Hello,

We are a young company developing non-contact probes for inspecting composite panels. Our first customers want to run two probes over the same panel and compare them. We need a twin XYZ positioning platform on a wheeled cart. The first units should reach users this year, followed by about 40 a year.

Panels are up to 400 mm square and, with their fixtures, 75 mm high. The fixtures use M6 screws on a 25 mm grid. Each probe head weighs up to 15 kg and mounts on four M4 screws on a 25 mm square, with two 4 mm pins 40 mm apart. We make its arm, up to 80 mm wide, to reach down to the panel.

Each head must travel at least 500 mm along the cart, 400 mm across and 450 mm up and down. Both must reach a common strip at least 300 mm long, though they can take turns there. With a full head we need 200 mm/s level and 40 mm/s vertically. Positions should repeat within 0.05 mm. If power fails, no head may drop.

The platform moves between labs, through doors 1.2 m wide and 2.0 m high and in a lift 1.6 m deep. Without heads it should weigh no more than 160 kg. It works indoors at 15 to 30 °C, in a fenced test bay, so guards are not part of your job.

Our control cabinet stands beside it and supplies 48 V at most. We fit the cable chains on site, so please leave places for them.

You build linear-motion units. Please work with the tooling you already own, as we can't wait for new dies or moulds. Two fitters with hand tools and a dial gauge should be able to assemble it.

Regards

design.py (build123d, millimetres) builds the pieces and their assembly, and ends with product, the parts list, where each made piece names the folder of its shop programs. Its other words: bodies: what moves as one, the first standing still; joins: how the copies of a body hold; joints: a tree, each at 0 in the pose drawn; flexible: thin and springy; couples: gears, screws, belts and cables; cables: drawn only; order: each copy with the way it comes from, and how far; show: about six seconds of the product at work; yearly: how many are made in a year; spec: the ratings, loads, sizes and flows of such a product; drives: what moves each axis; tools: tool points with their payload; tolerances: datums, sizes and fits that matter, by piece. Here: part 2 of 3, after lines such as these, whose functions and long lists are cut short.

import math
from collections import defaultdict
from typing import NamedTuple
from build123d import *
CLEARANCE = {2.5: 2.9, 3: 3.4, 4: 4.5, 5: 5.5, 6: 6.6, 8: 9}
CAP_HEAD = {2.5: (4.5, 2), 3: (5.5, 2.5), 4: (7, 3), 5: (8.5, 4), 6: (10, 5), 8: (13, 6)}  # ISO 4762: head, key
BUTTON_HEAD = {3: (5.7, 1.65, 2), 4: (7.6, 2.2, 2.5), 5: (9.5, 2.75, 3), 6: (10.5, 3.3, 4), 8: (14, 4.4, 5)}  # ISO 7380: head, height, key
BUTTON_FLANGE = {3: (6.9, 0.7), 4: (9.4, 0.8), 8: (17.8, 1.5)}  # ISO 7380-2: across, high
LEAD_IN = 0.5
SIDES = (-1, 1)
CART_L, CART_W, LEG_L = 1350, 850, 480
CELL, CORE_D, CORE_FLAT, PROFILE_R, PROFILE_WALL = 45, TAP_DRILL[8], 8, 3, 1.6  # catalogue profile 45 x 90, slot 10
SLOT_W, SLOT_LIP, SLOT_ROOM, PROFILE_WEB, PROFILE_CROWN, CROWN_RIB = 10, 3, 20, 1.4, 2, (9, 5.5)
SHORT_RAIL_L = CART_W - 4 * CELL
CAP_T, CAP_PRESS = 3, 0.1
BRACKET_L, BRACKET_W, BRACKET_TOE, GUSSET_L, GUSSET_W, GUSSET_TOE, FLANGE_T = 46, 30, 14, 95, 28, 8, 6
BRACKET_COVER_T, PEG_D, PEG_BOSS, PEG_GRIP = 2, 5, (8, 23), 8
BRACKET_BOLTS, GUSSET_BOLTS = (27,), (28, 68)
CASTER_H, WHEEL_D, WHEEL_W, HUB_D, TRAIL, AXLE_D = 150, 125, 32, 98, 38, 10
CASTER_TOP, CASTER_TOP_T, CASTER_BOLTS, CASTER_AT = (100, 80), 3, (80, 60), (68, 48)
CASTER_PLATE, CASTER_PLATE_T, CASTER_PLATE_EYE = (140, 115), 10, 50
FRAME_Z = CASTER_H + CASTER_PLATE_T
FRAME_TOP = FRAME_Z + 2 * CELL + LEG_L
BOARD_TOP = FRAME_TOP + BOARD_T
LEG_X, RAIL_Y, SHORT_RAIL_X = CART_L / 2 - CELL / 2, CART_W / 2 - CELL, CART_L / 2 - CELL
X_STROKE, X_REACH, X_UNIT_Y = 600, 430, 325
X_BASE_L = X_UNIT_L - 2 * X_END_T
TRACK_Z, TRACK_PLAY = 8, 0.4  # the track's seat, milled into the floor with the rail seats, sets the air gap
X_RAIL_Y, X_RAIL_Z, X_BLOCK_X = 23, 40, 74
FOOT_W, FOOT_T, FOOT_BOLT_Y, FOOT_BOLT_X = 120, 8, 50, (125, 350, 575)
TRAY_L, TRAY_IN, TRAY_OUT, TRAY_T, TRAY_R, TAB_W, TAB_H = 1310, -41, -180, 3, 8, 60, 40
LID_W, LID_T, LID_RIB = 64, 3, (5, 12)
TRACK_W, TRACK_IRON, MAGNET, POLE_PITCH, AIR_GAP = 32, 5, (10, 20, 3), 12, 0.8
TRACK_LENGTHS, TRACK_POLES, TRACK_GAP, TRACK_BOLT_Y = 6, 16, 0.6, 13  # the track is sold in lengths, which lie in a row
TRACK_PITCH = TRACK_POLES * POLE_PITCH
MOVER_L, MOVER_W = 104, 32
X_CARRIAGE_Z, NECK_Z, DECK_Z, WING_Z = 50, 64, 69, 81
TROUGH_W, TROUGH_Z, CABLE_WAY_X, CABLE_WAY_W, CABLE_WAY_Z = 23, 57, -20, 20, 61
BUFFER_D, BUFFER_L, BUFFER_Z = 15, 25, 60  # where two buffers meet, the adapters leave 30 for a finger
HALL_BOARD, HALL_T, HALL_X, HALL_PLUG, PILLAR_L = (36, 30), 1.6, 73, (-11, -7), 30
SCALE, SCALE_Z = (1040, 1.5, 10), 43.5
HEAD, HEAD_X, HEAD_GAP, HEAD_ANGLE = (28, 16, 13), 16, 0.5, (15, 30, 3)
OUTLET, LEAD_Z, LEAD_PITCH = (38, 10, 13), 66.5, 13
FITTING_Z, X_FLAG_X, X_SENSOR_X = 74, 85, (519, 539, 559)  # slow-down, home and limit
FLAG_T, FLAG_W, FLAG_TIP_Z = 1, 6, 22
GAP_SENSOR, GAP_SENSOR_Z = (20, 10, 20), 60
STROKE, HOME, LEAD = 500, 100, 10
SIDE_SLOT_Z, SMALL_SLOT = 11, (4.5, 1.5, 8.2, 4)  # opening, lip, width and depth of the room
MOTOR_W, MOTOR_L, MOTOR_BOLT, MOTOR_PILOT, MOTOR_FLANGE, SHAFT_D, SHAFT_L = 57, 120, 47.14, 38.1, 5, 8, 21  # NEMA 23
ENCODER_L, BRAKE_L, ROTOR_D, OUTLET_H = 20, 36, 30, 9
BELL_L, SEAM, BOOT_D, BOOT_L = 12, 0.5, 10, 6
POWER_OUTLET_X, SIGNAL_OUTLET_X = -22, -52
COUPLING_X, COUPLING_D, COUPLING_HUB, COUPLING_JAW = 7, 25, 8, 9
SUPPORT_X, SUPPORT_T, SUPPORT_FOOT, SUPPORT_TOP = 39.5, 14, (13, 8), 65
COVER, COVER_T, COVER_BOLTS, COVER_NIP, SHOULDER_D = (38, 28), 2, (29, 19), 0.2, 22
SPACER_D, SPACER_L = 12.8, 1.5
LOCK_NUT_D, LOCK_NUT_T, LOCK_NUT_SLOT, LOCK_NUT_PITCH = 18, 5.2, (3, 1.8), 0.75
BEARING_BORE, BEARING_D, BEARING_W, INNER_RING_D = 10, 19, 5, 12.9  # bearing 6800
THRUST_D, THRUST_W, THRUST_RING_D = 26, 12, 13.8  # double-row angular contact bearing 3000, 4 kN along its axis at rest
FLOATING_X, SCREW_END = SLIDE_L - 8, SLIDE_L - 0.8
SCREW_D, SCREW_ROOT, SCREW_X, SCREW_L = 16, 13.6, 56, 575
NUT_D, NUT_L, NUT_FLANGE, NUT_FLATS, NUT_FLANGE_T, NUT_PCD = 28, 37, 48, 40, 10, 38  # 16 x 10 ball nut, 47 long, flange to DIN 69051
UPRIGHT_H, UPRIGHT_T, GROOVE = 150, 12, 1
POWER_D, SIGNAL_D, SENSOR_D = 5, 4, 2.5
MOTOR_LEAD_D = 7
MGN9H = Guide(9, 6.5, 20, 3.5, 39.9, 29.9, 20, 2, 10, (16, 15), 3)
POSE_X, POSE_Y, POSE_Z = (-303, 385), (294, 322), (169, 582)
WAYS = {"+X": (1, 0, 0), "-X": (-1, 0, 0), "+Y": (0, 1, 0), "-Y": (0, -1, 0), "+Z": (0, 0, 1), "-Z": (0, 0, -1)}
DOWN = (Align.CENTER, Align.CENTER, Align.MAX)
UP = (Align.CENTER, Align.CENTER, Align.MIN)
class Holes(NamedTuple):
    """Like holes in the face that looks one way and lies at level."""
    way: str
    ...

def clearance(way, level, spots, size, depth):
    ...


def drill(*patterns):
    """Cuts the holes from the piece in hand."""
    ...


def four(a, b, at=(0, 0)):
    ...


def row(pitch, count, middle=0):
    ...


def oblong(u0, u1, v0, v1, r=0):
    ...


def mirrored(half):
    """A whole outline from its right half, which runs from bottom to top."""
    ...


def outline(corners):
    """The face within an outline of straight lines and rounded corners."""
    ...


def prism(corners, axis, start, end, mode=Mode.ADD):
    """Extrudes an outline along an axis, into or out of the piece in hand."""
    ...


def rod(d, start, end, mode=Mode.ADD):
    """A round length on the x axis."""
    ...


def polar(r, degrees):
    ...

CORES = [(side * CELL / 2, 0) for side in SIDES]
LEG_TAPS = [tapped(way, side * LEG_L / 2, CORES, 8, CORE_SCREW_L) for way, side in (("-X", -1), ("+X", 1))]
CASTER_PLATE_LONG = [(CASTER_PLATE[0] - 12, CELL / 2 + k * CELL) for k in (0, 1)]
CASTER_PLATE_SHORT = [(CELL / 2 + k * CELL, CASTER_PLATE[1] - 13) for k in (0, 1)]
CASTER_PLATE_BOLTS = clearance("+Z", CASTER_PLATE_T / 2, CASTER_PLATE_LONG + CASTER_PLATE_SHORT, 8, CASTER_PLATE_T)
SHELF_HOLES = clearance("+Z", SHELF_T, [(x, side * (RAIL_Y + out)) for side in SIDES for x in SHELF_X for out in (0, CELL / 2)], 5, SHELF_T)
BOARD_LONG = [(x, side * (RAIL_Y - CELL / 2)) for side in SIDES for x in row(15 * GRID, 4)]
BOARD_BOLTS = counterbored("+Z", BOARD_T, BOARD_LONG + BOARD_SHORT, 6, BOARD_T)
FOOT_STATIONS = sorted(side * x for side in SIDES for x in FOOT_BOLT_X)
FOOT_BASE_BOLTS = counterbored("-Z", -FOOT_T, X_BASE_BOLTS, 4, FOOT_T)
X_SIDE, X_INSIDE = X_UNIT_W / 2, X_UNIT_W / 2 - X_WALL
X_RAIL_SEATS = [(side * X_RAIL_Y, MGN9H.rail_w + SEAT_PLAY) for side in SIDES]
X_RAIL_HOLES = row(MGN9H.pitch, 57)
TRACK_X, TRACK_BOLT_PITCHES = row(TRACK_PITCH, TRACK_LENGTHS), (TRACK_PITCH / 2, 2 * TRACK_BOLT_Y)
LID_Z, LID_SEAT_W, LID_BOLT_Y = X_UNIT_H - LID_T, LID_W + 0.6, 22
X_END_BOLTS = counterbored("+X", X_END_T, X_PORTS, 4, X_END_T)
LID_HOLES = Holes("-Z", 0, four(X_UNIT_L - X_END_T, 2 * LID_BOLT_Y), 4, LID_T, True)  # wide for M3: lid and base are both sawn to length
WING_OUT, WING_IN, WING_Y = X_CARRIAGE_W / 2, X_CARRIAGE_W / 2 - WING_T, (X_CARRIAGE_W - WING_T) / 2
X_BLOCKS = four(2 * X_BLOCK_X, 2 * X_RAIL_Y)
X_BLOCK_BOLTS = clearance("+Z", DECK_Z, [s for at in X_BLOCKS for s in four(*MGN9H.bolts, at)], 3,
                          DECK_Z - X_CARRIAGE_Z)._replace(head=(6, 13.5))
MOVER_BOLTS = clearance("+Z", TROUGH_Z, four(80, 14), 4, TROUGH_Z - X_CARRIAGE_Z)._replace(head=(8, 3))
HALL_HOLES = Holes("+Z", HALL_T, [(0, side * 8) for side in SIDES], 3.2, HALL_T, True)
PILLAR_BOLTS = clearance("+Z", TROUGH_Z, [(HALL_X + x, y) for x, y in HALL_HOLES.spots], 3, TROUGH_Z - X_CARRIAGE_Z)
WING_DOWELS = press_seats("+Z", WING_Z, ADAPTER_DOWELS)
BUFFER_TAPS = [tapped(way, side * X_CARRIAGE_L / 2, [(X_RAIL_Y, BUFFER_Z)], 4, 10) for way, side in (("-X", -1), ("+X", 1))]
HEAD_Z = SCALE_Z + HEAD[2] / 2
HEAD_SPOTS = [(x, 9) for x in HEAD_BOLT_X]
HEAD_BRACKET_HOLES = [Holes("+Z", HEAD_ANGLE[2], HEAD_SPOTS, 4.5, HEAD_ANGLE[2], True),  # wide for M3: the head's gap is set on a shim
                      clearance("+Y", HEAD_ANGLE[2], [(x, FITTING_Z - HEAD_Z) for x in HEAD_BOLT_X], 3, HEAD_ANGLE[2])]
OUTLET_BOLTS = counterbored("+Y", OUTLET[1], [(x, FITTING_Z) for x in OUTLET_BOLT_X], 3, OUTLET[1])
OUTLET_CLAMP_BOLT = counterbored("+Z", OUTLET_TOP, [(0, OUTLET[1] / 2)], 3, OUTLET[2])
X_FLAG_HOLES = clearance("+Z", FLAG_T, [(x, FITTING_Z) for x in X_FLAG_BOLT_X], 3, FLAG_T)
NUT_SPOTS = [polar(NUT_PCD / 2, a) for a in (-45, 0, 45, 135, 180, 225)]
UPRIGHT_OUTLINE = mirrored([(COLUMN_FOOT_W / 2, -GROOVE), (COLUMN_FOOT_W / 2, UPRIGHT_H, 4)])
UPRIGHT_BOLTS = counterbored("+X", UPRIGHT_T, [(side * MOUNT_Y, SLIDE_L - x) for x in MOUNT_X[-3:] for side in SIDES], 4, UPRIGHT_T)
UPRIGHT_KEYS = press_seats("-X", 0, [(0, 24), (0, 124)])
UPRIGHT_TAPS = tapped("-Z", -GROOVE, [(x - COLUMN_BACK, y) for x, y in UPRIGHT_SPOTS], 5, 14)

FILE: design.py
def make_column_upright():
    with BuildPart() as upright:
        prism(UPRIGHT_OUTLINE, "X", 0, UPRIGHT_T)
        drill(UPRIGHT_BOLTS, UPRIGHT_KEYS, UPRIGHT_TAPS)
    return upright.part


# ---------------------------------------------------------------- bought: fasteners
def shank(d, length):
    tip = min(0.12 * d, 0.6)
    Cylinder(d / 2, length - tip, align=DOWN)
    with Locations((0, 0, -length)):
        Cone(d / 2 - tip, d / 2, tip, align=UP)


def hexagon(across_flats):
    return [polar(across_flats / math.sqrt(3), a) for a in range(0, 360, 60)]


def make_cap_screw(d, length):
    head, key = CAP_HEAD[d]
    with BuildPart() as screw:
        Cylinder(head / 2, d, align=UP)
        chamfer(screw.edges().sort_by(Axis.Z)[-1], d / 10)
        shank(d, length)
        prism(hexagon(key), "Z", 0.45 * d, d, Mode.SUBTRACT)
    return screw.part


def make_button_screw(d, length):
    head, height, key = BUTTON_HEAD[d]
    with BuildPart() as screw:
        with BuildSketch(Plane.XZ):
            with BuildLine():
                Polyline((0.22 * head, height), (0, height), (0, 0), (head / 2, 0), (head / 2, 0.15 * height))
                RadiusArc((0.22 * head, height), (head / 2, 0.15 * height), 0.6 * head)
            make_face()
        revolve(axis=Axis.Z)
        shank(d, length)
        prism(hexagon(key), "Z", 0.4 * height, height, Mode.SUBTRACT)
    return screw.part


def make_flanged_screw(d, length):
    """The M8 one goes into the end of a leg, and its flange slides in under the lips of a rail's slot."""
    with BuildPart() as screw:
        add(make_button_screw(d, length))
        Cylinder(BUTTON_FLANGE[d][0] / 2, BUTTON_FLANGE[d][1], align=UP)
        prism(hexagon(BUTTON_HEAD[d][2]), "Z", 0.4 * BUTTON_HEAD[d][1], BUTTON_HEAD[d][1], Mode.SUBTRACT)
    return screw.part


def make_caster_bolt():
    with BuildPart() as bolt:
        prism(hexagon(13), "Z", 0, 5.3)
        shank(8, 12)
    return bolt.part


def make_dowel(d, length):
    with BuildPart() as dowel:
        Cylinder(d / 2, length, align=UP)
        chamfer(dowel.edges().filter_by(GeomType.CIRCLE), d / 10)
    return dowel.part


SLOT_NUT_Z, SLOT_FLOOR, NUT_LEAF = (-8.5, -0.5), CORE_FLAT - CELL / 2, (5, 0.4)


def make_slot_nut(d):
    """For the 10 mm slot; z = 0 is the profile's face, x runs along the slot.
    Its leaf spring, 1 higher when free, bears on the slot's floor, so that the nut stays where it is put."""
    width, leaf = NUT_LEAF
    with BuildPart() as nut:
        prism(mirrored([(9.5, SLOT_NUT_Z[0], 1), (9.5, -SLOT_LIP), (4.8, -SLOT_LIP), (4.8, SLOT_NUT_Z[1])]), "X", -9, 9)
        Hole(d / 2)
        prism([(9, SLOT_NUT_Z[0]), (9 - 1.5 * leaf, SLOT_NUT_Z[0]), (3 - leaf / 2, SLOT_FLOOR + leaf), (-1, SLOT_FLOOR + leaf),
               (-1, SLOT_FLOOR), (3, SLOT_FLOOR)], "Y", -width / 2, width / 2)
    return nut.part


SENSOR_NUT_Z = (-SMALL_SLOT[1] - 2.5, -SMALL_SLOT[1])


def make_sensor_nut():
    with BuildPart() as nut:
        prism(oblong(-4, 4, -3.9, 3.9), "Z", *SENSOR_NUT_Z)
        Hole(1.5)
    return nut.part


PILLAR_TAPS = [Holes(way, z, [(0, 0)], 3, 8, thread=3, thread_depth=8) for way, z in (("-Z", 0), ("+Z", PILLAR_L))]


def make_pillar():
    with BuildPart() as pillar:
        prism(hexagon(5.5), "Z", 0, PILLAR_L)
        drill(*PILLAR_TAPS)
    return pillar.part


# ---------------------------------------------------------------- bought: frame fittings and casters
def make_end_cap(notched):
    """The grey one is notched at each slot of the profile."""
    with BuildPart() as cap:
        prism(oblong(-CELL, CELL, -CELL / 2, CELL / 2, PROFILE_R), "X", 0, CAP_T)
        chamfer(cap.faces().sort_by(Axis.X)[-1].edges(), 0.8)
        if notched:
            with BuildSketch(Plane.YZ):
                with Locations(*four(CELL, CELL)):
                    Rectangle(SLOT_W, 2 * SLOT_LIP)
                with Locations((-CELL, 0), (CELL, 0)):
                    Rectangle(2 * SLOT_LIP, SLOT_W)
            extrude(amount=CAP_T, mode=Mode.SUBTRACT)
        with Locations(*[Plane.YZ.location * Pos(*core) for core in CORES]):
            Cylinder((CORE_D + CAP_PRESS) / 2, 9, align=DOWN)
    return cap.part


def corner_outline(length, toe, proud=0):
    """A right angle with both tips cut back to a toe; proud moves its toes and its slope outward."""
    length, toe = length + proud, toe + proud * math.tan(math.radians(22.5))
    return [(0, 0, 1), (length, 0), (length, toe, 2 + proud), (toe, length, 2 + proud), (0, length)]


def corner_casting(length, width, toe, bolts, cheek):
    """Two flanges between two triangular cheeks."""
    with BuildPart() as casting:
        prism(corner_outline(length, toe), "Y", -width / 2, width / 2)
        prism(oblong(FLANGE_T, 2 * length, FLANGE_T, 2 * length, 2), "Y", cheek - width / 2, width / 2 - cheek, Mode.SUBTRACT)
        drill(clearance("+Z", FLANGE_T, [(x, 0) for x in bolts], 8, FLANGE_T),
              clearance("+X", FLANGE_T, [(0, z) for z in bolts], 8, FLANGE_T))
    return casting.part


PEG_MOUTH = Rot(0, 45, 0) * Pos(0, 0, PEG_BOSS[1])


def make_corner_bracket():
    with BuildPart() as bracket:
        add(corner_casting(BRACKET_L, BRACKET_W, BRACKET_TOE, BRACKET_BOLTS, 4))
        with Locations(PEG_MOUTH):
            Cylinder(PEG_BOSS[0] / 2, PEG_BOSS[1] - FLANGE_T, align=DOWN)
            Cylinder(PEG_D / 2, PEG_GRIP + 1, align=DOWN, mode=Mode.SUBTRACT)
    return bracket.part


def make_bracket_cover():
    """Closes a corner bracket over its screws; a peg holds it."""
    slope = (BRACKET_L + BRACKET_TOE) / math.sqrt(2)
    with BuildPart() as cover:
        prism(corner_outline(BRACKET_L, BRACKET_TOE, BRACKET_COVER_T), "Y", -BRACKET_W / 2, BRACKET_W / 2)
        prism(corner_outline(BRACKET_L, BRACKET_TOE), "Y", -BRACKET_W, BRACKET_W, Mode.SUBTRACT)
        with Locations(PEG_MOUTH * Pos(0, 0, -PEG_GRIP)):
            Cylinder((PEG_D + CAP_PRESS) / 2, slope + BRACKET_COVER_T / 2 - PEG_BOSS[1] + PEG_GRIP, align=UP)
    return cover.part


def make_gusset():
    rim, rib, slope = FLANGE_T, 26, GUSSET_L
    panels = [oblong(rim, rib, rim, rib, 2), [(rib + 3, rim, 2), (slope - rim, rim, 2), (slope - rib, rib, 2), (rib + 3, rib, 2)],
              [(rim, rib + 3, 2), (rib, rib + 3, 2), (rib, slope - rib, 2), (rim, slope - rim, 2)],
              [(rib + 3, rib + 3, 2), (slope - rib - 3, rib + 3, 2), (rib + 3, slope - rib - 3, 2)]]
    with BuildPart() as gusset:
        add(corner_casting(GUSSET_L, GUSSET_W, GUSSET_TOE, GUSSET_BOLTS, 5))
        for panel in panels:
            for side in SIDES:
                prism(panel, "Y", side * (GUSSET_W / 2 - 1.25) - 1.25, side * (GUSSET_W / 2 - 1.25) + 1.25, Mode.SUBTRACT)
    return gusset.part


AXLE_Z, RACE_Z, CROWN_Z, FORK_W = WHEEL_D / 2 - CASTER_H, -11, -22, 44
FORK_NOSE, RIVET, RIVET_D, TYRE_KEY = TRAIL + 12, (TRAIL + 5, -17), 5, (12, 3)
CASTER_TOP_BOLTS = clearance("-Z", -CASTER_TOP_T, four(*CASTER_BOLTS), 8, CASTER_TOP_T)


def make_caster_top():
    with BuildPart() as top:
        prism([(*corner, 9) for corner in four(*CASTER_TOP)], "Z", -CASTER_TOP_T, 0)
        Cylinder(32, -RACE_Z, align=DOWN)
        Cylinder(6, -CROWN_Z, align=DOWN)
        drill(CASTER_TOP_BOLTS)
    return top.part


def make_caster_fork():
    cheek = [(-26, RACE_Z - 1), (-28, CROWN_Z - 10, 10), (TRAIL - 8, AXLE_Z - 16, 12), (FORK_NOSE, AXLE_Z - 8, 12),
             (FORK_NOSE, RACE_Z - 1, 1)]
    with BuildPart() as fork:
        prism(cheek, "Y", -FORK_W / 2, FORK_W / 2)
        with Locations((0, 0, RACE_Z)):
            Cylinder(35, RACE_Z - CROWN_Z, align=DOWN)
        prism(oblong(-WHEEL_D, WHEEL_D, -CASTER_H, CROWN_Z), "Y", 3 - FORK_W / 2, FORK_W / 2 - 3, Mode.SUBTRACT)
        drill(Holes("+Z", RACE_Z, [(0, 0)], 12.1, RACE_Z - CROWN_Z), Holes("+Y", FORK_W / 2, [RIVET], RIVET_D, FORK_W))
        with Locations(Pos(TRAIL, 0, AXLE_Z) * Rot(90, 0, 0)):
            Cylinder(AXLE_D / 2, FORK_W + 13)
        for y in (-FORK_W / 2 - 5, FORK_W / 2):
            prism([(TRAIL + x, AXLE_Z + z) for x, z in hexagon(15)], "Y", y, y + 5)
    return fork.part


def make_caster_pedal():
    """The brake pedal, with two ears riveted to the fork; its swing onto the tyre is left out"""
    top, width = RACE_Z - 1, FORK_W + 1.6
    with BuildPart() as pedal:
        prism([(RIVET[0] - 5, top, 4), (68, top - 2, 10), (92, -29, 6), (126, -31, 1), (126, -36, 1), (102, -45, 4), (90, -42, 4),
               (66, -27, 10), (FORK_NOSE, CROWN_Z - 1), (RIVET[0] - 5, CROWN_Z - 1, 4)],
              "Y", -width / 2, width / 2)
        prism(oblong(0, FORK_NOSE, -CASTER_H, 0), "Y", -FORK_W / 2, FORK_W / 2, Mode.SUBTRACT)
        with Locations(Pos(RIVET[0], 0, RIVET[1]) * Rot(90, 0, 0)):
            Cylinder(RIVET_D / 2, width + 2)
    return pedal.part


def make_caster_wheel():
    rim, web, boss = HUB_D / 2, 6, FORK_W / 2 - 3.1
    with BuildPart() as wheel:
        half = [(boss, AXLE_D / 2 + 0.05), (boss, 13, 1), (13, 16), (12, 24, 2), (web, 30, 3), (web, rim - 8, 3), (WHEEL_W / 2, rim - 5, 1),
                (WHEEL_W / 2, rim), (TYRE_KEY[0] / 2, rim), (TYRE_KEY[0] / 2, rim + TYRE_KEY[1])]
        revolve(outline([(r, y, *rounding) for y, r, *rounding in mirrored(half)]), Axis.Y)
    return wheel.part


def make_caster_tyre():
    with BuildPart() as tyre:
        revolve(outline([(HUB_D / 2, -WHEEL_W / 2), (WHEEL_D / 2, -WHEEL_W / 2, 8), (WHEEL_D / 2, WHEEL_W / 2, 8),
                         (HUB_D / 2, WHEEL_W / 2)]),
                Axis.Y)
        Cylinder(HUB_D / 2 + TYRE_KEY[1], TYRE_KEY[0], rotation=(90, 0, 0), mode=Mode.SUBTRACT)
    return tyre.part


# ---------------------------------------------------------------- bought: guides and linear motor
def rail_section(guide, play=0):
    side, top, race = guide.rail_w / 2 + play, guide.rail_h + play, guide.rail_h - 2.3
    return mirrored([(side, 0), (side, race - 1.1), (side - 0.9, race - 0.4), (side - 0.9, race + 0.4), (side, race + 1.1), (side, top)])


def rail_bolts(guide, stations):
    return Holes("+Z", guide.rail_h, [(x, 0) for x in stations], 3.5, guide.rail_h, True, head=(6, guide.sunk))


def make_rail(guide, length, stations):
    with BuildPart() as rail:
        prism(rail_section(guide), "X", -length / 2, length / 2)
        drill(rail_bolts(guide, stations))
    return rail.part


def block_taps(guide):
    return Holes("+Z", guide.top, four(*guide.bolts), 3, guide.tap, thread=3, thread_depth=guide.tap)


def make_block(guide):
    """A steel slider between two return caps; each end seal has two screws and a grease hole."""
    side, end, roof = guide.block_w / 2, guide.block_l / 2, guide.top - guide.rail_h
    seal, screw_z = end - 0.5, guide.rail_h + 0.45 * roof
    with BuildPart() as block:
        prism(oblong(-side, side, guide.under, guide.top), "X", -guide.steel_l / 2, guide.steel_l / 2)
        prism(oblong(0.3 - side, side - 0.3, guide.under, guide.top - 0.4, 0.8), "X", 1 - seal, seal - 1)
        prism(oblong(0.7 - side, side - 0.7, guide.under + 0.3, guide.top - 0.7, 0.8), "X", -seal, seal)
        with Locations(*[(0, y, screw_z) for y in row(guide.rail_w + 2, 2)]):
            Cylinder(roof / 4, 2 * end, rotation=(0, 90, 0))
        drill(*[Holes(way, x, [(0, screw_z)], roof / 3, 2) for way, x in (("-X", -seal), ("+X", seal))])
        prism(rail_section(guide, 0.04), "X", -guide.block_l, guide.block_l, Mode.SUBTRACT)
        drill(block_taps(guide))
    return block.part


TRACK_BOLTS = clearance("+Z", TRACK_IRON, four(*TRACK_BOLT_PITCHES), 2.5, TRACK_IRON)
MOVER_Z = TRACK_Z + TRACK_IRON + MAGNET[2] + AIR_GAP
MOVER_TAPS = Holes("+Z", X_CARRIAGE_Z, MOVER_BOLTS.spots, 4, 10, thread=4, thread_depth=10)


def make_magnet_track():
    """One length of the track, on four screws of its own; the poles keep their pitch across the gap to the next"""
    with BuildPart() as track:
        Box(TRACK_PITCH - TRACK_GAP, TRACK_W, TRACK_IRON, align=UP)
        drill(TRACK_BOLTS)
        with Locations(*[(x, 0, TRACK_IRON) for x in row(POLE_PITCH, TRACK_POLES)]):
            Box(*MAGNET, align=UP)
    return track.part


def make_coil_mover():
    """The potted coil, with its tapped holes on top"""
    with BuildPart() as mover:
        prism(oblong(-MOVER_L / 2, MOVER_L / 2, -MOVER_W / 2, MOVER_W / 2, 3), "Z", MOVER_Z, X_CARRIAGE_Z)
        drill(MOVER_TAPS)
    return mover.part


def make_buffer():
    with BuildPart() as buffer:
        Cylinder(BUFFER_D / 2, BUFFER_L, align=UP)
        fillet(buffer.edges().sort_by(Axis.Z)[-1], 2)
        shank(4, 8)
    return buffer.part


def make_scale():
    with BuildPart() as tape:
        Box(*SCALE)
    return tape.part


HEAD_FACE = X_SIDE + SCALE[1] + HEAD_GAP - WING_OUT
HEAD_TAPS = Holes("+Z", 0, HEAD_SPOTS, 3, 7, thread=3, thread_depth=7)


def make_read_head():
    with BuildPart() as head:
        prism(oblong(-HEAD[0] / 2, HEAD[0] / 2, HEAD_FACE, HEAD_FACE + HEAD[1], 1.5), "Z", -HEAD[2], 0)
        drill(HEAD_TAPS)
    return head.part


SENSOR_BOLT = clearance("+Y", 3, [(0, 0)], 3, 3)
SENSOR_W, SENSOR_LEAD = 14, (5, 6.5)


def make_sensor():
    """A slot photo sensor on its ear, with a tongue in the slot; the flag passes between the two arms."""
    with BuildPart() as sensor:
        prism([(0, -5), (3, -5), (3, 4), (10, 4), (10, 9), (0, 9)], "X", -SENSOR_W / 2, SENSOR_W / 2)
        for y in (0, 7.5):
            prism(oblong(y, y + 2.5, 9, 19), "X", -4, 4)
        for side in SIDES:
            prism(oblong(side * 3, side * SENSOR_W / 2, -1.2, 0), "Z", -2.1, 2.1)
        drill(SENSOR_BOLT)
    return sensor.part


GAP_SENSOR_BOLTS = clearance("-Y", -GAP_SENSOR[1], X_FLAG_HOLES.spots, 3, GAP_SENSOR[1])


def make_gap_sensor():
    """Looks along +x through its window, at the cable outlet of the other bridge."""
    length, thick, high = GAP_SENSOR
    with BuildPart() as sensor:
        prism(oblong(-length / 2, length / 2, GAP_SENSOR_Z, GAP_SENSOR_Z + high, 1), "Y", -thick, 0)
        prism(oblong(2 - thick, -2, GAP_SENSOR_Z + 3, GAP_SENSOR_Z + high - 3, 1), "X", length / 2 - 0.5, length / 2, Mode.SUBTRACT)
        drill(GAP_SENSOR_BOLTS)
    return sensor.part


# ---------------------------------------------------------------- bought: ball screw, bearings, coupling, motors, plugs
THRUST_X = (SUPPORT_X - COVER_NIP, SUPPORT_X - COVER_NIP + THRUST_W)  # the bearing's two faces
LOCK_NUT_X = THRUST_X[0] - SPACER_L - LOCK_NUT_T
JOURNAL_X = COUPLING_X + COUPLING_HUB + COUPLING_JAW
CLIP_X, CLIP_T, CLIP_GROOVE = FLOATING_X + BEARING_W, 1, 9.6  # DIN 471, shaft 10


def make_ball_screw():
    """Two right-hand starts, with the journals machined on; the gothic groove is one arc"""
    with BuildSketch(Plane.YZ.offset(SCREW_X)) as section:
        with BuildLine():
            for turn in (0, 180):
                ThreePointArc(*[polar(SCREW_D / 2, turn + a) for a in (-35, 0, 35)])
                ThreePointArc(polar(SCREW_D / 2, turn + 35), polar(SCREW_ROOT / 2, turn + 90), polar(SCREW_D / 2, turn + 145))
        make_face()
    end = section.sketch.face()
    half_turn = Solid.extrude_linear_with_rotation(end, (SCREW_X, 0, 0), (LEAD / 2, 0, 0), 180)
    flanks = [Pos(k * LEAD / 2) * f for k in range(2 * SCREW_L // LEAD) for f in half_turn.faces() if f.geom_type != GeomType.PLANE]
    shaft, journal, shoulder, groove = SHAFT_D / 2, BEARING_BORE / 2, SPACER_D / 2, CLIP_GROOVE / 2
    tip, thread_x, groove_end = JOURNAL_X - 1, LOCK_NUT_X - 0.5, CLIP_X + CLIP_T + 0.1
    drive_end = [(tip, 0), (tip, shaft - LEAD_IN), (tip + LEAD_IN, shaft), (thread_x, shaft), (thread_x, journal), (THRUST_X[1], journal),
                 (THRUST_X[1], shoulder), (SCREW_X, shoulder), (SCREW_X, 0)]
    far_end = [(SCREW_X + SCREW_L, 0), (SCREW_X + SCREW_L, shoulder), (FLOATING_X, shoulder), (FLOATING_X, journal), (CLIP_X, journal),
               (CLIP_X, groove), (groove_end, groove), (groove_end, journal), (SCREW_END - 0.3, journal), (SCREW_END, journal - 0.3),
               (SCREW_END, 1.7), (SCREW_END - 3, 0)]
    with BuildPart() as screw:
        add(Solid(Shell([end, *flanks, Pos(SCREW_L) * end])))
        for profile in (drive_end, far_end):
            revolve(outline(profile), Axis.X, clean=False)
    return screw.part


NUT_BOLTS = clearance("-X", -NUT_FLANGE_T, NUT_SPOTS, 5, NUT_FLANGE_T)


def make_ball_nut():
    with BuildPart() as nut:
        rod(NUT_FLANGE, -NUT_FLANGE_T, 0)
        Box(NUT_FLANGE, NUT_FLANGE, NUT_FLATS, mode=Mode.INTERSECT)
        rod(NUT_D - 0.02, 0, NUT_L)
        chamfer(nut.faces().sort_by(Axis.X)[-1].edges(), LEAD_IN)
        rod(SCREW_D + 0.2, -NUT_FLANGE_T, NUT_L, Mode.SUBTRACT)
        drill(NUT_BOLTS)
        with Locations(Pos(-NUT_FLANGE_T / 2) * Rot(22.5 - 90, 0, 0) * Pos(0, 0, NUT_FLANGE / 2)):  # the grease port
            Cylinder(2.5, 4, align=DOWN, mode=Mode.SUBTRACT)
    return nut.part


def bearing_ring(bore, outside, width=BEARING_W):
    with BuildPart() as ring:
        Cylinder(outside / 2, width, align=UP)
        Hole(bore / 2)
    return ring.part


def make_inner_ring():
    return bearing_ring(BEARING_BORE, INNER_RING_D)


def make_outer_ring():
    return bearing_ring(INNER_RING_D + 0.4, BEARING_D)


def make_thrust_inner_ring():
    return bearing_ring(BEARING_BORE, THRUST_RING_D, THRUST_W)


def make_thrust_outer_ring():
    """With its balls and its two sunk seals."""
    with BuildPart() as ring:
        add(bearing_ring(THRUST_RING_D + 0.4, THRUST_D, THRUST_W))
        drill(*[Holes(way, z, [(0, 0)], SHOULDER_D - 0.6, 0.4) for way, z in (("-Z", 0), ("+Z", THRUST_W))])
    return ring.part


def make_lock_nut():
    """Clamps spacer and inner ring solid on the screw's shoulder; the friction ring that locks its thread is left out"""
    width, depth = LOCK_NUT_SLOT
    with BuildPart() as nut:
        Cylinder(LOCK_NUT_D / 2, LOCK_NUT_T, align=UP)
        chamfer(nut.edges().filter_by(GeomType.CIRCLE), 0.5)
        Hole(BEARING_BORE / 2)
        with PolarLocations(LOCK_NUT_D / 2, 4):
            Box(2 * depth, width, LOCK_NUT_T, align=UP, mode=Mode.SUBTRACT)
    return nut.part


def make_circlip():
    with BuildPart() as clip:
        with BuildSketch():
            with Locations((-0.3, 0)):
                Circle(CLIP_GROOVE / 2 + 1.5)
            with Locations((6.2, 1.9), (6.2, -1.9)):
                Circle(1.6)
                Circle(0.75, mode=Mode.SUBTRACT)
            Circle(CLIP_GROOVE / 2, mode=Mode.SUBTRACT)
            with Locations((6, 0)):
                Rectangle(5, 1, mode=Mode.SUBTRACT)
        extrude(amount=CLIP_T)
    return clip.part


JAW_ANGLE, SPIDER_D, CLAMP_Y, CLAMP_SEAT = 50, 13, 8, 3
CLAMP_SPOT = [(COUPLING_HUB / 2, CLAMP_Y)]


def sectors(inner, angle, turns, start, end):
    """Wedges of a coupling's cross-section, from the diameter inner out to its rim."""
    for turn in turns:
        revolve(Rot(turn - angle / 2, 0, 0) * outline(oblong(start, end, inner / 2, COUPLING_D / 2)), Axis.X, angle)


def make_coupling_hub():
    """A slit hub with two jaws."""
    with BuildPart() as hub:
        rod(COUPLING_D, 0, COUPLING_HUB)
        sectors(SPIDER_D + 0.2, JAW_ANGLE, (90, 270), COUPLING_HUB, COUPLING_HUB + COUPLING_JAW - 1)
        rod(SHAFT_D, 0, COUPLING_HUB, Mode.SUBTRACT)
        prism(oblong(0, COUPLING_D, -0.5, 0.5), "X", 0, COUPLING_HUB, Mode.SUBTRACT)
        drill(Holes("+Z", COUPLING_D / 2, CLAMP_SPOT, CLEARANCE[2.5], COUPLING_D / 2, head=(5, COUPLING_D / 2 - CLAMP_SEAT)),
              Holes("+Z", 0, CLAMP_SPOT, 2.5, COUPLING_D / 2))
    return hub.part


def make_coupling_spider():
    with BuildPart() as spider:
        rod(SPIDER_D, 0, COUPLING_JAW)
        sectors(SPIDER_D - 1, 90 - JAW_ANGLE, range(45, 360, 90), 0, COUPLING_JAW)
        rod(SHAFT_D + 1, 0, COUPLING_JAW, Mode.SUBTRACT)
    return spider.part


MOTOR_BOLTS = Holes("-X", -MOTOR_FLANGE, four(MOTOR_BOLT, MOTOR_BOLT), 5, MOTOR_FLANGE, True)
POWER_OUTLET_Z, SIGNAL_OUTLET_Z = MOTOR_W / 2 + OUTLET_H - 2, MOTOR_W / 2 + 2 * OUTLET_H - 1
POWER_OUTLET, SIGNAL_OUTLET = (POWER_OUTLET_X, -8, POWER_OUTLET_Z), (SIGNAL_OUTLET_X, 8, SIGNAL_OUTLET_Z)
COVER_SCREWS = [polar(25, 29 + turn) for turn in range(0, 360, 90)]


def motor_section(sunk=0):
    """A square with each corner relieved for a flange screw."""
    side, relief = MOTOR_W / 2 - sunk, MOTOR_BOLT / 2 - 4.5 - sunk
    return mirrored([(relief, -side, 1.5), (relief, -relief, 4.5), (side, -relief, 1.5), (side, relief, 1.5), (relief, relief, 4.5),
                     (relief, side, 1.5)])


def make_motor(braked):
    """Flange, stator stack between two end bells, and the two lead outlets with their boots."""
    back = ENCODER_L + BRAKE_L * braked - MOTOR_L
    with BuildPart() as motor:
        prism(oblong(-MOTOR_W / 2, MOTOR_W / 2, -MOTOR_W / 2, MOTOR_W / 2, 4), "X", -MOTOR_FLANGE, 0)
        prism(motor_section(SEAM), "X", back, -MOTOR_FLANGE)
        prism(motor_section(), "X", -BELL_L, -MOTOR_FLANGE)
        prism(motor_section(), "X", back + SEAM, back + BELL_L)
        rod(MOTOR_PILOT - 0.03, 0, 1.6)
        prism(oblong(-15, -1, MOTOR_W / 2 - 3, POWER_OUTLET_Z + 6, 3), "X", POWER_OUTLET_X - 20, POWER_OUTLET_X)
        prism(oblong(-1, 17, MOTOR_W / 2 - 3, SIGNAL_OUTLET_Z + 6, 3), "X", SIGNAL_OUTLET_X - 12, SIGNAL_OUTLET_X)
        with Locations(*[Pos(*outlet) * Rot(0, 90, 0) for outlet in (POWER_OUTLET, SIGNAL_OUTLET)]):
            Cone(BOOT_D / 2, MOTOR_LEAD_D / 2 + 0.5, BOOT_L, align=UP)
        rod(ROTOR_D + 0.6, back + 8, -10, Mode.SUBTRACT)
        rod(SHAFT_D + 0.1, back, 2, Mode.SUBTRACT)
        drill(MOTOR_BOLTS)
    return motor.part


def make_rotor(braked):
    back = ENCODER_L + BRAKE_L * braked - MOTOR_L
    with BuildPart() as rotor:
        rod(SHAFT_D, ENCODER_L / 2 - MOTOR_L, SHAFT_L)
        chamfer(rotor.faces().sort_by(Axis.X)[-1].edges(), LEAD_IN)
        rod(ROTOR_D, back + 8.1, -10.1)
    return rotor.part


def make_brake():
    with BuildPart() as brake:
        prism(motor_section(SEAM), "X", -BRAKE_L, 0)
        prism(motor_section(), "X", SEAM - BRAKE_L, 0)
        rod(SHAFT_D + 0.1, -BRAKE_L, 0, Mode.SUBTRACT)
    return brake.part


def make_encoder():
    """The rear cover, with its round plug and the sunk heads of its four screws."""
    with BuildPart() as encoder:
        prism(motor_section(), "X", -ENCODER_L, 0)
        with Locations(Plane.YZ.offset(-ENCODER_L)):
            Cone(MOTOR_W / 2 + 1, MOTOR_W / 2 + 1 + ENCODER_L, ENCODER_L, align=UP, mode=Mode.INTERSECT)
        rod(SHAFT_D + 0.1, -ENCODER_L / 2 - 1, 0, Mode.SUBTRACT)
        drill(Holes("-X", -ENCODER_L, [(0, 0)], 11, SEAM), Holes("-X", -ENCODER_L, COVER_SCREWS, 5.5, 3))
        with Locations(*[Pos(3 - ENCODER_L, y, z) * Rot(0, -90, 0) for y, z in COVER_SCREWS]):
            add(make_cap_screw(2.5, 4))
    return encoder.part


HOOD_L = 24


def make_plug(columns, rows, length=24):
    """A keyed and latched housing on a 4.2 grid; the lead enters at z = 0."""
    w, h = 4.2 * columns + 2, 4.2 * rows + 2
    with BuildPart() as plug:
        prism(oblong(-w / 2, w / 2, -h / 2, h / 2, 1), "Z", 0, length)
        prism([(h / 2, length / 3), (h / 2 + 3, length / 3), (h / 2 + 3, length - 5), (h / 2, length - 1)], "X", -2, 2)
        with Locations((0, 0, length)):
            with GridLocations(4.2, 4.2, columns, rows):
                Box(3.2, 3.2, 8, align=DOWN, mode=Mode.SUBTRACT)
    return plug.part


def make_plug_hood():
    with BuildPart() as hood:
        prism(mirrored([(6, 0, 1), (12, 6, 2), (12, HOOD_L, 1)]), "Y", -8, 8)
    return hood.part


# ---------------------------------------------------------------- where each copy stands, what it moves with, and how it goes in
PLACES, BODIES = defaultdict(list), defaultdict(list, frame=[])
JOINS, JOINTS, COUPLES, DRIVES, TOOLS, CABLES = [], [], [], [], [], []


def frame_at(origin, x_dir, z_dir):
    return Plane(origin, x_dir, z_dir).location


def spot(frame, *at):
    return [round(v, 3) for v in (frame * Pos(*at)).position]


def heading(frame, way):
    return [round(v, 4) for v in (frame * Pos(*Vector(WAYS.get(way, way)).normalized())).position - frame.position]


def copies(piece, places, body="frame"):
    """Stands copies of a piece in these places, and gives their names."""
    first = len(PLACES[piece]) + 1
    PLACES[piece] += places
    names = [f"{piece}-{first + k}" for k in range(len(places))]
    BODIES[body] += names
    return names


def step(names, frame, way, travel):
    return {"put": names, "from": heading(frame, way), "travel": travel}


def fit(piece, place, way, travel, body="frame"):
    """One copy that comes from this way of its own frame."""
    return step(copies(piece, [place], body), place, way, travel)


def fasten(piece, frame, seats, body="frame", travel=30):
    """Screws or pins that go in side by side along their own axes."""
    places = [frame * s for s in seats]
    return step(copies(piece, places, body), places[0], "+Z", travel)


def group(name, steps, frame, way, travel):
    return [{"group": name, "steps": [{"put": steps[0]["put"]}, *steps[1:]] if "put" in steps[0] else steps},
            step(["@" + name], frame, way, travel)]


def dowels(frame, holes, owner, body, piece="Dowel"):
    pins = fasten(piece, frame, holes.mouths(holes.depth), body)
    JOINS.extend([pin, owner, "press"] for pin in pins["put"])
    return pins


def pinned(piece, place, holes, way, body, dowel="Dowel"):
    """A piece that takes its dowels first, and then comes from this way of its own frame."""
    first = fit(piece, place, way, 20, body)
    name, = first["put"]
    return group(name + " with dowels", [first, dowels(place, holes, name, body, dowel)], place, way, 20)


def cable(frame, body, d, points):
    CABLES.append({"d": d, "finish": "black rubber", "through": [[body, spot(frame, *at), heading(frame, way)] for at, way in points]})


def lead(frame, body, d, points, plug):
    """A cable that ends in a plug; the plug hangs on its cable, but stands in the cable's body"""
    cable(frame, body, d, points)
    end = frame * Plane(points[-1][0], z_dir=WAYS.get(points[-1][1], points[-1][1])).location
    hood = copies("Encoder plug hood", [end] * (plug == "Encoder plug"), body)
    return step(hood + copies(plug, [end * Pos(0, 0, HOOD_L * len(hood))], body), Location(), "+Z", 10)


def sensors(frame, places, body, reach):
    """Slot sensors on a side slot: the step for their nuts, and the steps for themselves."""
    nuts = step(copies("Sensor nut", [frame * p * Rot(-90, 0, 0) for p in places], body), frame, "+X", reach)
    return nuts, [step(copies("Slot sensor", [frame * p for p in places], body), frame * places[0], "+Y", 20),
                  fasten("Cap screw M3x8", frame, [p * s for p in places for s in SENSOR_BOLT.seats()], body)]


def caster(number, place, swivel, braked):
    fork_body, wheel_body = f"caster fork {number}", f"caster wheel {number}"
    fork = place * Rot(0, 0, swivel)
    wheel = fork * Pos(TRAIL, 0, AXLE_Z)
    parts = (copies("Caster top", [place]) + copies("Caster fork", [fork], fork_body) + copies("Caster pedal", [fork] * braked, fork_body)
             + copies("Caster wheel", [wheel], wheel_body) + copies("Caster tyre", [wheel], wheel_body))
    JOINTS.append({"name": f"swivel {number}", "type": "hinge", "on": "frame", "moves": fork_body, "at": spot(place, 0, 0, RACE_Z),
                   "axis": [0, 0, 1]})
    JOINTS.append({"name": f"wheel {number}", "type": "hinge", "on": fork_body, "moves": wheel_body, "at": spot(wheel, 0, 0, 0),
                   "axis": heading(wheel, "+Y")})
    bolts = CASTER_TOP_BOLTS.seats()
    return [step(parts, place, "-Z", 40), *[fasten("Caster bolt", place, pair, travel=12) for pair in (bolts[::3], bolts[1:3])]]

def cart():
    """Frame, casters, shelf and board."""
    world, low, high = Location(), FRAME_Z + CELL / 2, FRAME_TOP - CELL / 2
    members = {}
    for side in SIDES:
        members["lower", side] = ("Lower rail", Pos(0, side * RAIL_Y, low) * Rot(180, 0, 0), CART_L)
        members["upper", side] = ("Upper rail", Pos(0, side * RAIL_Y, high), CART_L)
        for level, z in (("lower", low), ("upper", high)):
            members["short", level, side] = ("Short rail", Pos(side * SHORT_RAIL_X, 0, z) * Rot(0, 0, 90), SHORT_RAIL_L)
        for end in SIDES:
            members["leg", end, side] = ("Leg", Pos(end * LEG_X, side * RAIL_Y, (low + high) / 2) * Rot(0, 90, 0), LEG_L)
    members["short", "upper", 0] = ("Short rail", Pos(0, 0, high) * Rot(0, 0, 90), SHORT_RAIL_L)  # bearer under the board
    names, nuts = {key: copies(piece, [place])[0] for key, (piece, place, _) in members.items()}, defaultdict(list)

    def nut(key, size, at, outward):
        nuts[key] += copies(f"Slot nut M{size}", [frame_at(at, heading(members[key][1], "+X"), outward)])

    def corner(piece, bolts, place, along_x, along_z):
        for at in bolts:
            nut(along_x, 8, spot(place, at, 0, 0), heading(place, "+Z"))
            nut(along_z, 8, spot(place, 0, 0, at), heading(place, "+X"))
        steps = [fit(piece, place, (1, 0, 1), 40), fasten("Cap screw M8x16", place, [Pos(at, 0, FLANGE_T) for at in bolts], travel=GUSSET_L),
                 fasten("Cap screw M8x16", place, [Pos(FLANGE_T, 0, at) * Rot(0, 90, 0) for at in bolts], travel=GUSSET_L)]
        if piece == "Corner bracket":
            steps.append(fit("Bracket cover", place, (1, 0, 1), 40))
            JOINS.append([steps[-1]["put"][0], steps[0]["put"][0], "press"])
        return steps

    brackets, gussets, under = defaultdict(list), defaultdict(list), []
    for number, (end, side) in enumerate(four(2, 2), 1):
        end, side = int(end), int(side)
        for level, z, up in (("lower", low + CELL / 2, 1), ("upper", high - CELL / 2, -1)):
            for y in row(CELL, 2, side * RAIL_Y):
                brackets[side] += corner("Corner bracket", BRACKET_BOLTS, frame_at((end * SHORT_RAIL_X, y, z), (-end, 0, 0), (0, 0, up)),
                                         (level, side), ("leg", end, side))
            gussets[side] += corner("Gusset", GUSSET_BOLTS, frame_at((end * LEG_X, side * SHORT_RAIL_L / 2, z), (0, -side, 0), (0, 0, up)),
                                    ("short", level, end), ("leg", end, side))
        if end == side:
            gussets[side] += corner("Corner bracket", BRACKET_BOLTS,
                                    frame_at((end * CELL, side * SHORT_RAIL_L / 2, high), (end, 0, 0), (0, -side, 0)), ("upper", side),
                                    ("short", "upper", 0))
        plate = frame_at((end * CART_L / 2, side * CART_W / 2, FRAME_Z - CASTER_PLATE_T / 2), (-end, 0, 0), (0, 0, end * side))
        for key, spots in ((("lower", side), CASTER_PLATE_LONG), (("short", "lower", end), CASTER_PLATE_SHORT)):
            for at in spots:
                nut(key, 8, (*spot(plate, *at)[:2], FRAME_Z), (0, 0, -1))
        under += [step(copies("Caster plate", [plate]), world, "-Z", 20),
                  fasten("Cap screw M8x20", world,
                         [Pos(*spot(plate, *at)[:2], CASTER_H) * Rot(180, 0, 0) for at in CASTER_PLATE_BOLTS.spots]),
                  *caster(number, Pos(*spot(plate, *CASTER_AT)[:2], CASTER_H), -90 if end < 0 else 0, end < 0)]
    for x, y in SHELF_HOLES.spots:
        if abs(y) > RAIL_Y:
            nut(("lower", round(y / RAIL_Y)), 5, (x, y, low + CELL / 2), (0, 0, 1))
    for x, y in BOARD_BOLTS.spots:
        nut(("upper", round(y / RAIL_Y)) if (x, y) in BOARD_LONG else ("short", "upper", round(x / SHORT_RAIL_X)), 6, (x, y, FRAME_TOP),
            (0, 0, 1))

    def member(key, way):
        piece, place, length = members[key]
        screws = [fasten("Core screw", place, taps.mouths(-SLOT_LIP)) for taps in LEG_TAPS if piece == "Leg"]
        return group(f"{names[key]} with nuts", [{"put": [names[key]]}, step(nuts[key], place, "+X", length + 20), *screws], world, way, 60)

    def side_frame(side):
        steps = member(("lower", side), "+Z")
        steps[-1] = {"put": steps[-1]["put"]}
        steps += [*member(("leg", -1, side), "-X"), *member(("upper", side), "+X"), *member(("leg", 1, side), "+X"), *brackets[side]]
        for level, piece in (("lower", "Grey end cap"), ("upper", "Black end cap")):
            for turn in (0, 180):
                steps.append(fit(piece, members[level, side][1] * Rot(0, 0, turn) * Pos(CART_L / 2), "+X", 20))
                JOINS.append([steps[-1]["put"][0], names[level, side], "press"])
        return steps

    steps = side_frame(-1)
    for key in members:
        if key[0] == "short":
            steps += member(key, "+Y")
    shelf, board = Pos(0, 0, low + CELL / 2), Pos(0, 0, FRAME_TOP)
    return [*steps, *gussets[-1], *group("rear side frame", side_frame(1), world, "+Y", 60), *gussets[1], *under,
            fit("Shelf", shelf, "-Y", CART_W + 10), fasten("Button screw M5x10", shelf, SHELF_HOLES.seats()),
            fit("Breadboard", board, "+Z", 30), fasten("Cap screw M6x16", board, BOARD_BOLTS.seats())]


# The leads of the X carriages beyond their outlets, in each carriage's own frame: power, then signal.
LYING = ([((-31, -86, 42), (-0.4, -0.2, -1)), ((-58, -98, 14), "-X"), ((-82, -92, 22), (-1, 0, 0.5))],
         [((-14, -100, 38), (0, -0.4, -1)), ((-42, -118, 10), "-X"), ((-68, -112, 18), (-1, 0, 0.5))])
LOOPED = ([((-40, -84, 36), (-0.3, -0.2, -1)), ((-14, -94, 8), "+X"), ((108, -80, 44), "+X"), ((135, -92, 25), (0, -0.6, -1)),
           ((112, -106, 7), "-X"), ((80, -106, 20), (-1, 0, 0.3))],
          [((-24, -98, 40), (-0.1, -0.3, -1)), ((4, -104, 16), "+X"), ((85, -90, 50), "+X"), ((122, -104, 36), (0, -0.4, -1)),
           ((100, -120, 24), "-X"), ((72, -124, 26), (-1, 0, -0.4))])
ARCHED = ([((-48, -84, 82), (-1, -0.3, 0.5)), ((-104, -86, 100), "-X"), ((-160, -88, 66), (-0.7, 0, -1)), ((-176, -92, 34), (-0.4, 0, -1))],
          [((-42, -96, 80), (-1, -0.3, 0.4)), ((-102, -98, 94), "-X"), ((-152, -108, 62), (-0.6, -0.3, -1)),
           ((-164, -116, 34), (-0.3, -0.2, -1))])
X_LEADS = {(-1, 1): LYING, (-1, 2): LOOPED, (1, 1): LYING, (1, 2): ARCHED}
GAP_SENSOR_LEAD = [((-GAP_SENSOR[0] / 2, -GAP_SENSOR[1] / 2, GAP_SENSOR_Z + 4), "-X"), ((-30, -20, 42), (-0.4, -0.4, -1)),
                   ((-60, -34, 14), "-X")]
HANGING_TRUNK = [((-590, -66, 6), "-X"), ((-668, -66, 6), "-X"), ((-692, -62, -22), "-Z"), ((-700, -60, -140), "-Z"),
                 ((-692, -40, -215), (0, 1, -1)), ((-690, -10, -200), "+Z"), ((-700, -45, -145), (0, -1, 0.6)), ((-708, -78, -185), "-Z"),
                 ((-708, -76, -238), "-Z")]


def x_carriage(name, place, body, end, leads, datum):
    """An X carriage: the steps that run it into its unit from that end, and those that fit its outer side. Only the datum has dowels."""
    carriage, = copies("X carriage", [place], body)
    hall = place * Pos(HALL_X, 0, X_CARRIAGE_Z - PILLAR_L - HALL_T)
    steps = [{"put": [carriage]}, step(copies("X ball block", [place * Pos(*at, X_RAIL_Z) for at in X_BLOCKS], body), place, "-Z", 20),
             fasten("Cap screw M3x8", place, X_BLOCK_BOLTS.seats(), body, 40), fit("Coil mover", place, "-Z", 20, body),
             fasten("Cap screw M4x12", place, MOVER_BOLTS.seats(), body, 45),
             *group(name + " Hall board",
                    [fit("Hall board", hall, "-Z", 20, body), fasten("Pillar", hall, HALL_HOLES.mouths(), body),
                     fasten("Button screw M3x8", hall, [Pos(*at) * Rot(180, 0, 0) for at in HALL_HOLES.spots], body)],
                    hall, "-Z", 40),
             fasten("Cap screw M3x12", place, PILLAR_BOLTS.seats(), body, 45),
             *[fasten("Buffer", place, taps.seats(), body) for taps in BUFFER_TAPS]]
    if datum:
        steps.append(dowels(place, WING_DOWELS, carriage, body))

    def outer(x, z=0):
        return place * Pos(x, -WING_OUT, z) * Rot(0, 0, 180)

    head, outlet, flag = outer(HEAD_X, HEAD_Z), outer(CABLE_WAY_X), outer(end * X_FLAG_X) * Rot(0, 0, 180) * Rot(90, 0, 0)
    turned = flag if end > 0 else flag * Pos(0, 0, FLAG_T) * Rot(0, 180, 0)
    power_x, hall_x, out = CABLE_WAY_X - LEAD_PITCH / 2, CABLE_WAY_X + LEAD_PITCH / 2, -WING_OUT - OUTLET[1]
    riser_x, riser_y = HALL_X + HALL_PLUG[0], HALL_PLUG[1]
    fittings = [*group(name + " read head",
                       [fit("Head bracket", head, "+Y", 20, body), fit("Read head", head, "-Z", 20, body),
                        fasten("Flanged screw M3x8", head, HEAD_BRACKET_HOLES[0].seats(), body, 40)],
                       head, "+Y", 20),
                fasten("Cap screw M3x10", head, HEAD_BRACKET_HOLES[1].seats(), body), fit("Cable outlet", outlet, "+Y", 20, body),
                fasten("Cap screw M3x12", outlet, OUTLET_BOLTS.seats(), body), fit("Cable clamp", outlet, "+Y", 20, body),
                fasten("Cap screw M3x16", outlet, OUTLET_CLAMP_BOLT.seats(), body), step(copies("X flag", [turned], body), flag, "+Z", 20),
                fasten("Cap screw M3x8", flag, X_FLAG_HOLES.seats(), body),
                lead(place, body, POWER_D,
                     [((power_x, -7, X_CARRIAGE_Z), "+Z"), ((power_x, -23.5, LEAD_Z), "-Y"), ((power_x, out - 1, LEAD_Z), "-Y"), *leads[0]],
                     "Power plug"),
                lead(place, body, SIGNAL_D,
                     [((riser_x, riser_y, X_CARRIAGE_Z - PILLAR_L + 4.5), "+Z"), ((riser_x, riser_y, 52), "+Z"),
                      ((riser_x - 13, riser_y, 65), "-X"), ((hall_x + 13, riser_y, 65), "-X"),
                      ((hall_x, riser_y - 13, LEAD_Z), "-Y"), ((hall_x, out - 1, LEAD_Z), "-Y"), *leads[1]],
                     "Signal plug")]
    cable(place, body, SIGNAL_D, [((HEAD_X - HEAD[0] / 2, -50, SCALE_Z), "-X"), ((hall_x, -72, SCALE_Z), "-Y"), *leads[1][1:]])
    if datum and end < 0:
        eye = place * Pos(X_FLAG_X, -WING_OUT)
        fittings += [fit("Gap sensor", eye, "-Y", 20, body), fasten("Cap screw M3x16", eye, GAP_SENSOR_BOLTS.seats(), body),
                     lead(eye, body, SENSOR_D, GAP_SENSOR_LEAD, "Sensor plug")]
    return group(name, steps, place, (end, 0, 0), 450), fittings


def x_unit(side):
    """The front unit, which is the datum, or the same turned round at the rear, which is set parallel to it by a dial gauge."""
    name = "front X unit" if side < 0 else "rear X unit"
    place = Pos(0, side * X_UNIT_Y, BOARD_TOP + FOOT_T) * Rot(0, 0, 0 if side < 0 else 180)
    rails = [place * Pos(0, y, X_RAIL_Z) for y, _ in X_RAIL_SEATS]
    nuts, sensor_steps = sensors(place, [Pos(end * x, -X_SIDE, SIDE_SLOT_Z) * Rot(0, 0, 180) for end in SIDES for x in X_SENSOR_X], "frame",
                                 X_BASE_L)
    base = fit("X base", place, "+Z", 20)
    steps = [base, nuts, fit("X foot", place, "-Z", 20), fasten("Cap screw M4x12", place, FOOT_BASE_BOLTS.seats())]
    for x in TRACK_X:  # each length is screwed down before the next comes near it
        track = place * Pos(x, 0, TRACK_Z)
        steps += [fit("Magnet track", track, "+Z", 70), fasten("Cap screw M2.5x10", track, TRACK_BOLTS.seats(), travel=70)]
    for rail in rails:
        steps += [fit("X rail", rail, "+Z", 40), fasten("Cap screw M3x10", rail, rail_bolts(MGN9H, X_RAIL_HOLES[::4]).seats(), travel=40)]
    steps.append(fit("Scale", place * Pos(0, -X_SIDE - SCALE[1] / 2, SCALE_Z), "-Y", 10))
    JOINS.append([steps[-1]["put"][0], base["put"][0], "glue"])
    fittings = []
    for number, x in enumerate(POSE_X, 1):
        run_in, outside = x_carriage(f"{name} carriage {number}", place * Pos(-side * x), f"bridge {number}", -side * SIDES[number - 1],
                                     X_LEADS[side, number], side < 0)
        steps, fittings = steps + run_in, fittings + outside
    for turn in (180, 0):
        block = place * Rot(0, 0, turn) * Pos(X_BASE_L / 2)
        steps += [fit("X end block", block, "+X", 20), fasten("Cap screw M4x25", block, X_END_BOLTS.seats(), travel=35)]
    lid = place * Pos(0, 0, LID_Z)
    steps += [fit("X lid", lid, "+Z", 30), fasten("Flanged screw M3x8", lid, [Pos(*at, LID_T) for at in LID_HOLES.spots]), *sensor_steps]
    plugs = []
    for end in SIDES:
        hangs = side > 0 > end
        trunk = HANGING_TRUNK if hangs else [((end * 590, -66, 6), (end, 0, 0)), ((end * 625, -72, 11), (end, -0.3, 0))]
        for x in X_SENSOR_X:
            cable(place, "frame", SENSOR_D,
                  [((end * x, -X_SIDE - 10, SIDE_SLOT_Z + SENSOR_LEAD[1]), "-Y"), ((end * (x + 16), -66, 8), (end, 0, -0.2)), trunk[0]])
        plugs.append(lead(place, "frame", SIGNAL_D, trunk, "Trunk plug" if hangs else "Sensor plug"))
    return [*group(name, steps, place, "+Z", 40),
            fasten("Button screw M6x16", place, [Pos(x, FOOT_BOLT_Y) for x in FOOT_STATIONS], travel=100),
            fit("Front tray" if side < 0 else "Rear tray", place, "-Y", 40),
            fasten("Button screw M6x20", place, [Pos(x, -FOOT_BOLT_Y, TRAY_T) for x in FOOT_STATIONS], travel=100), *fittings, *plugs]
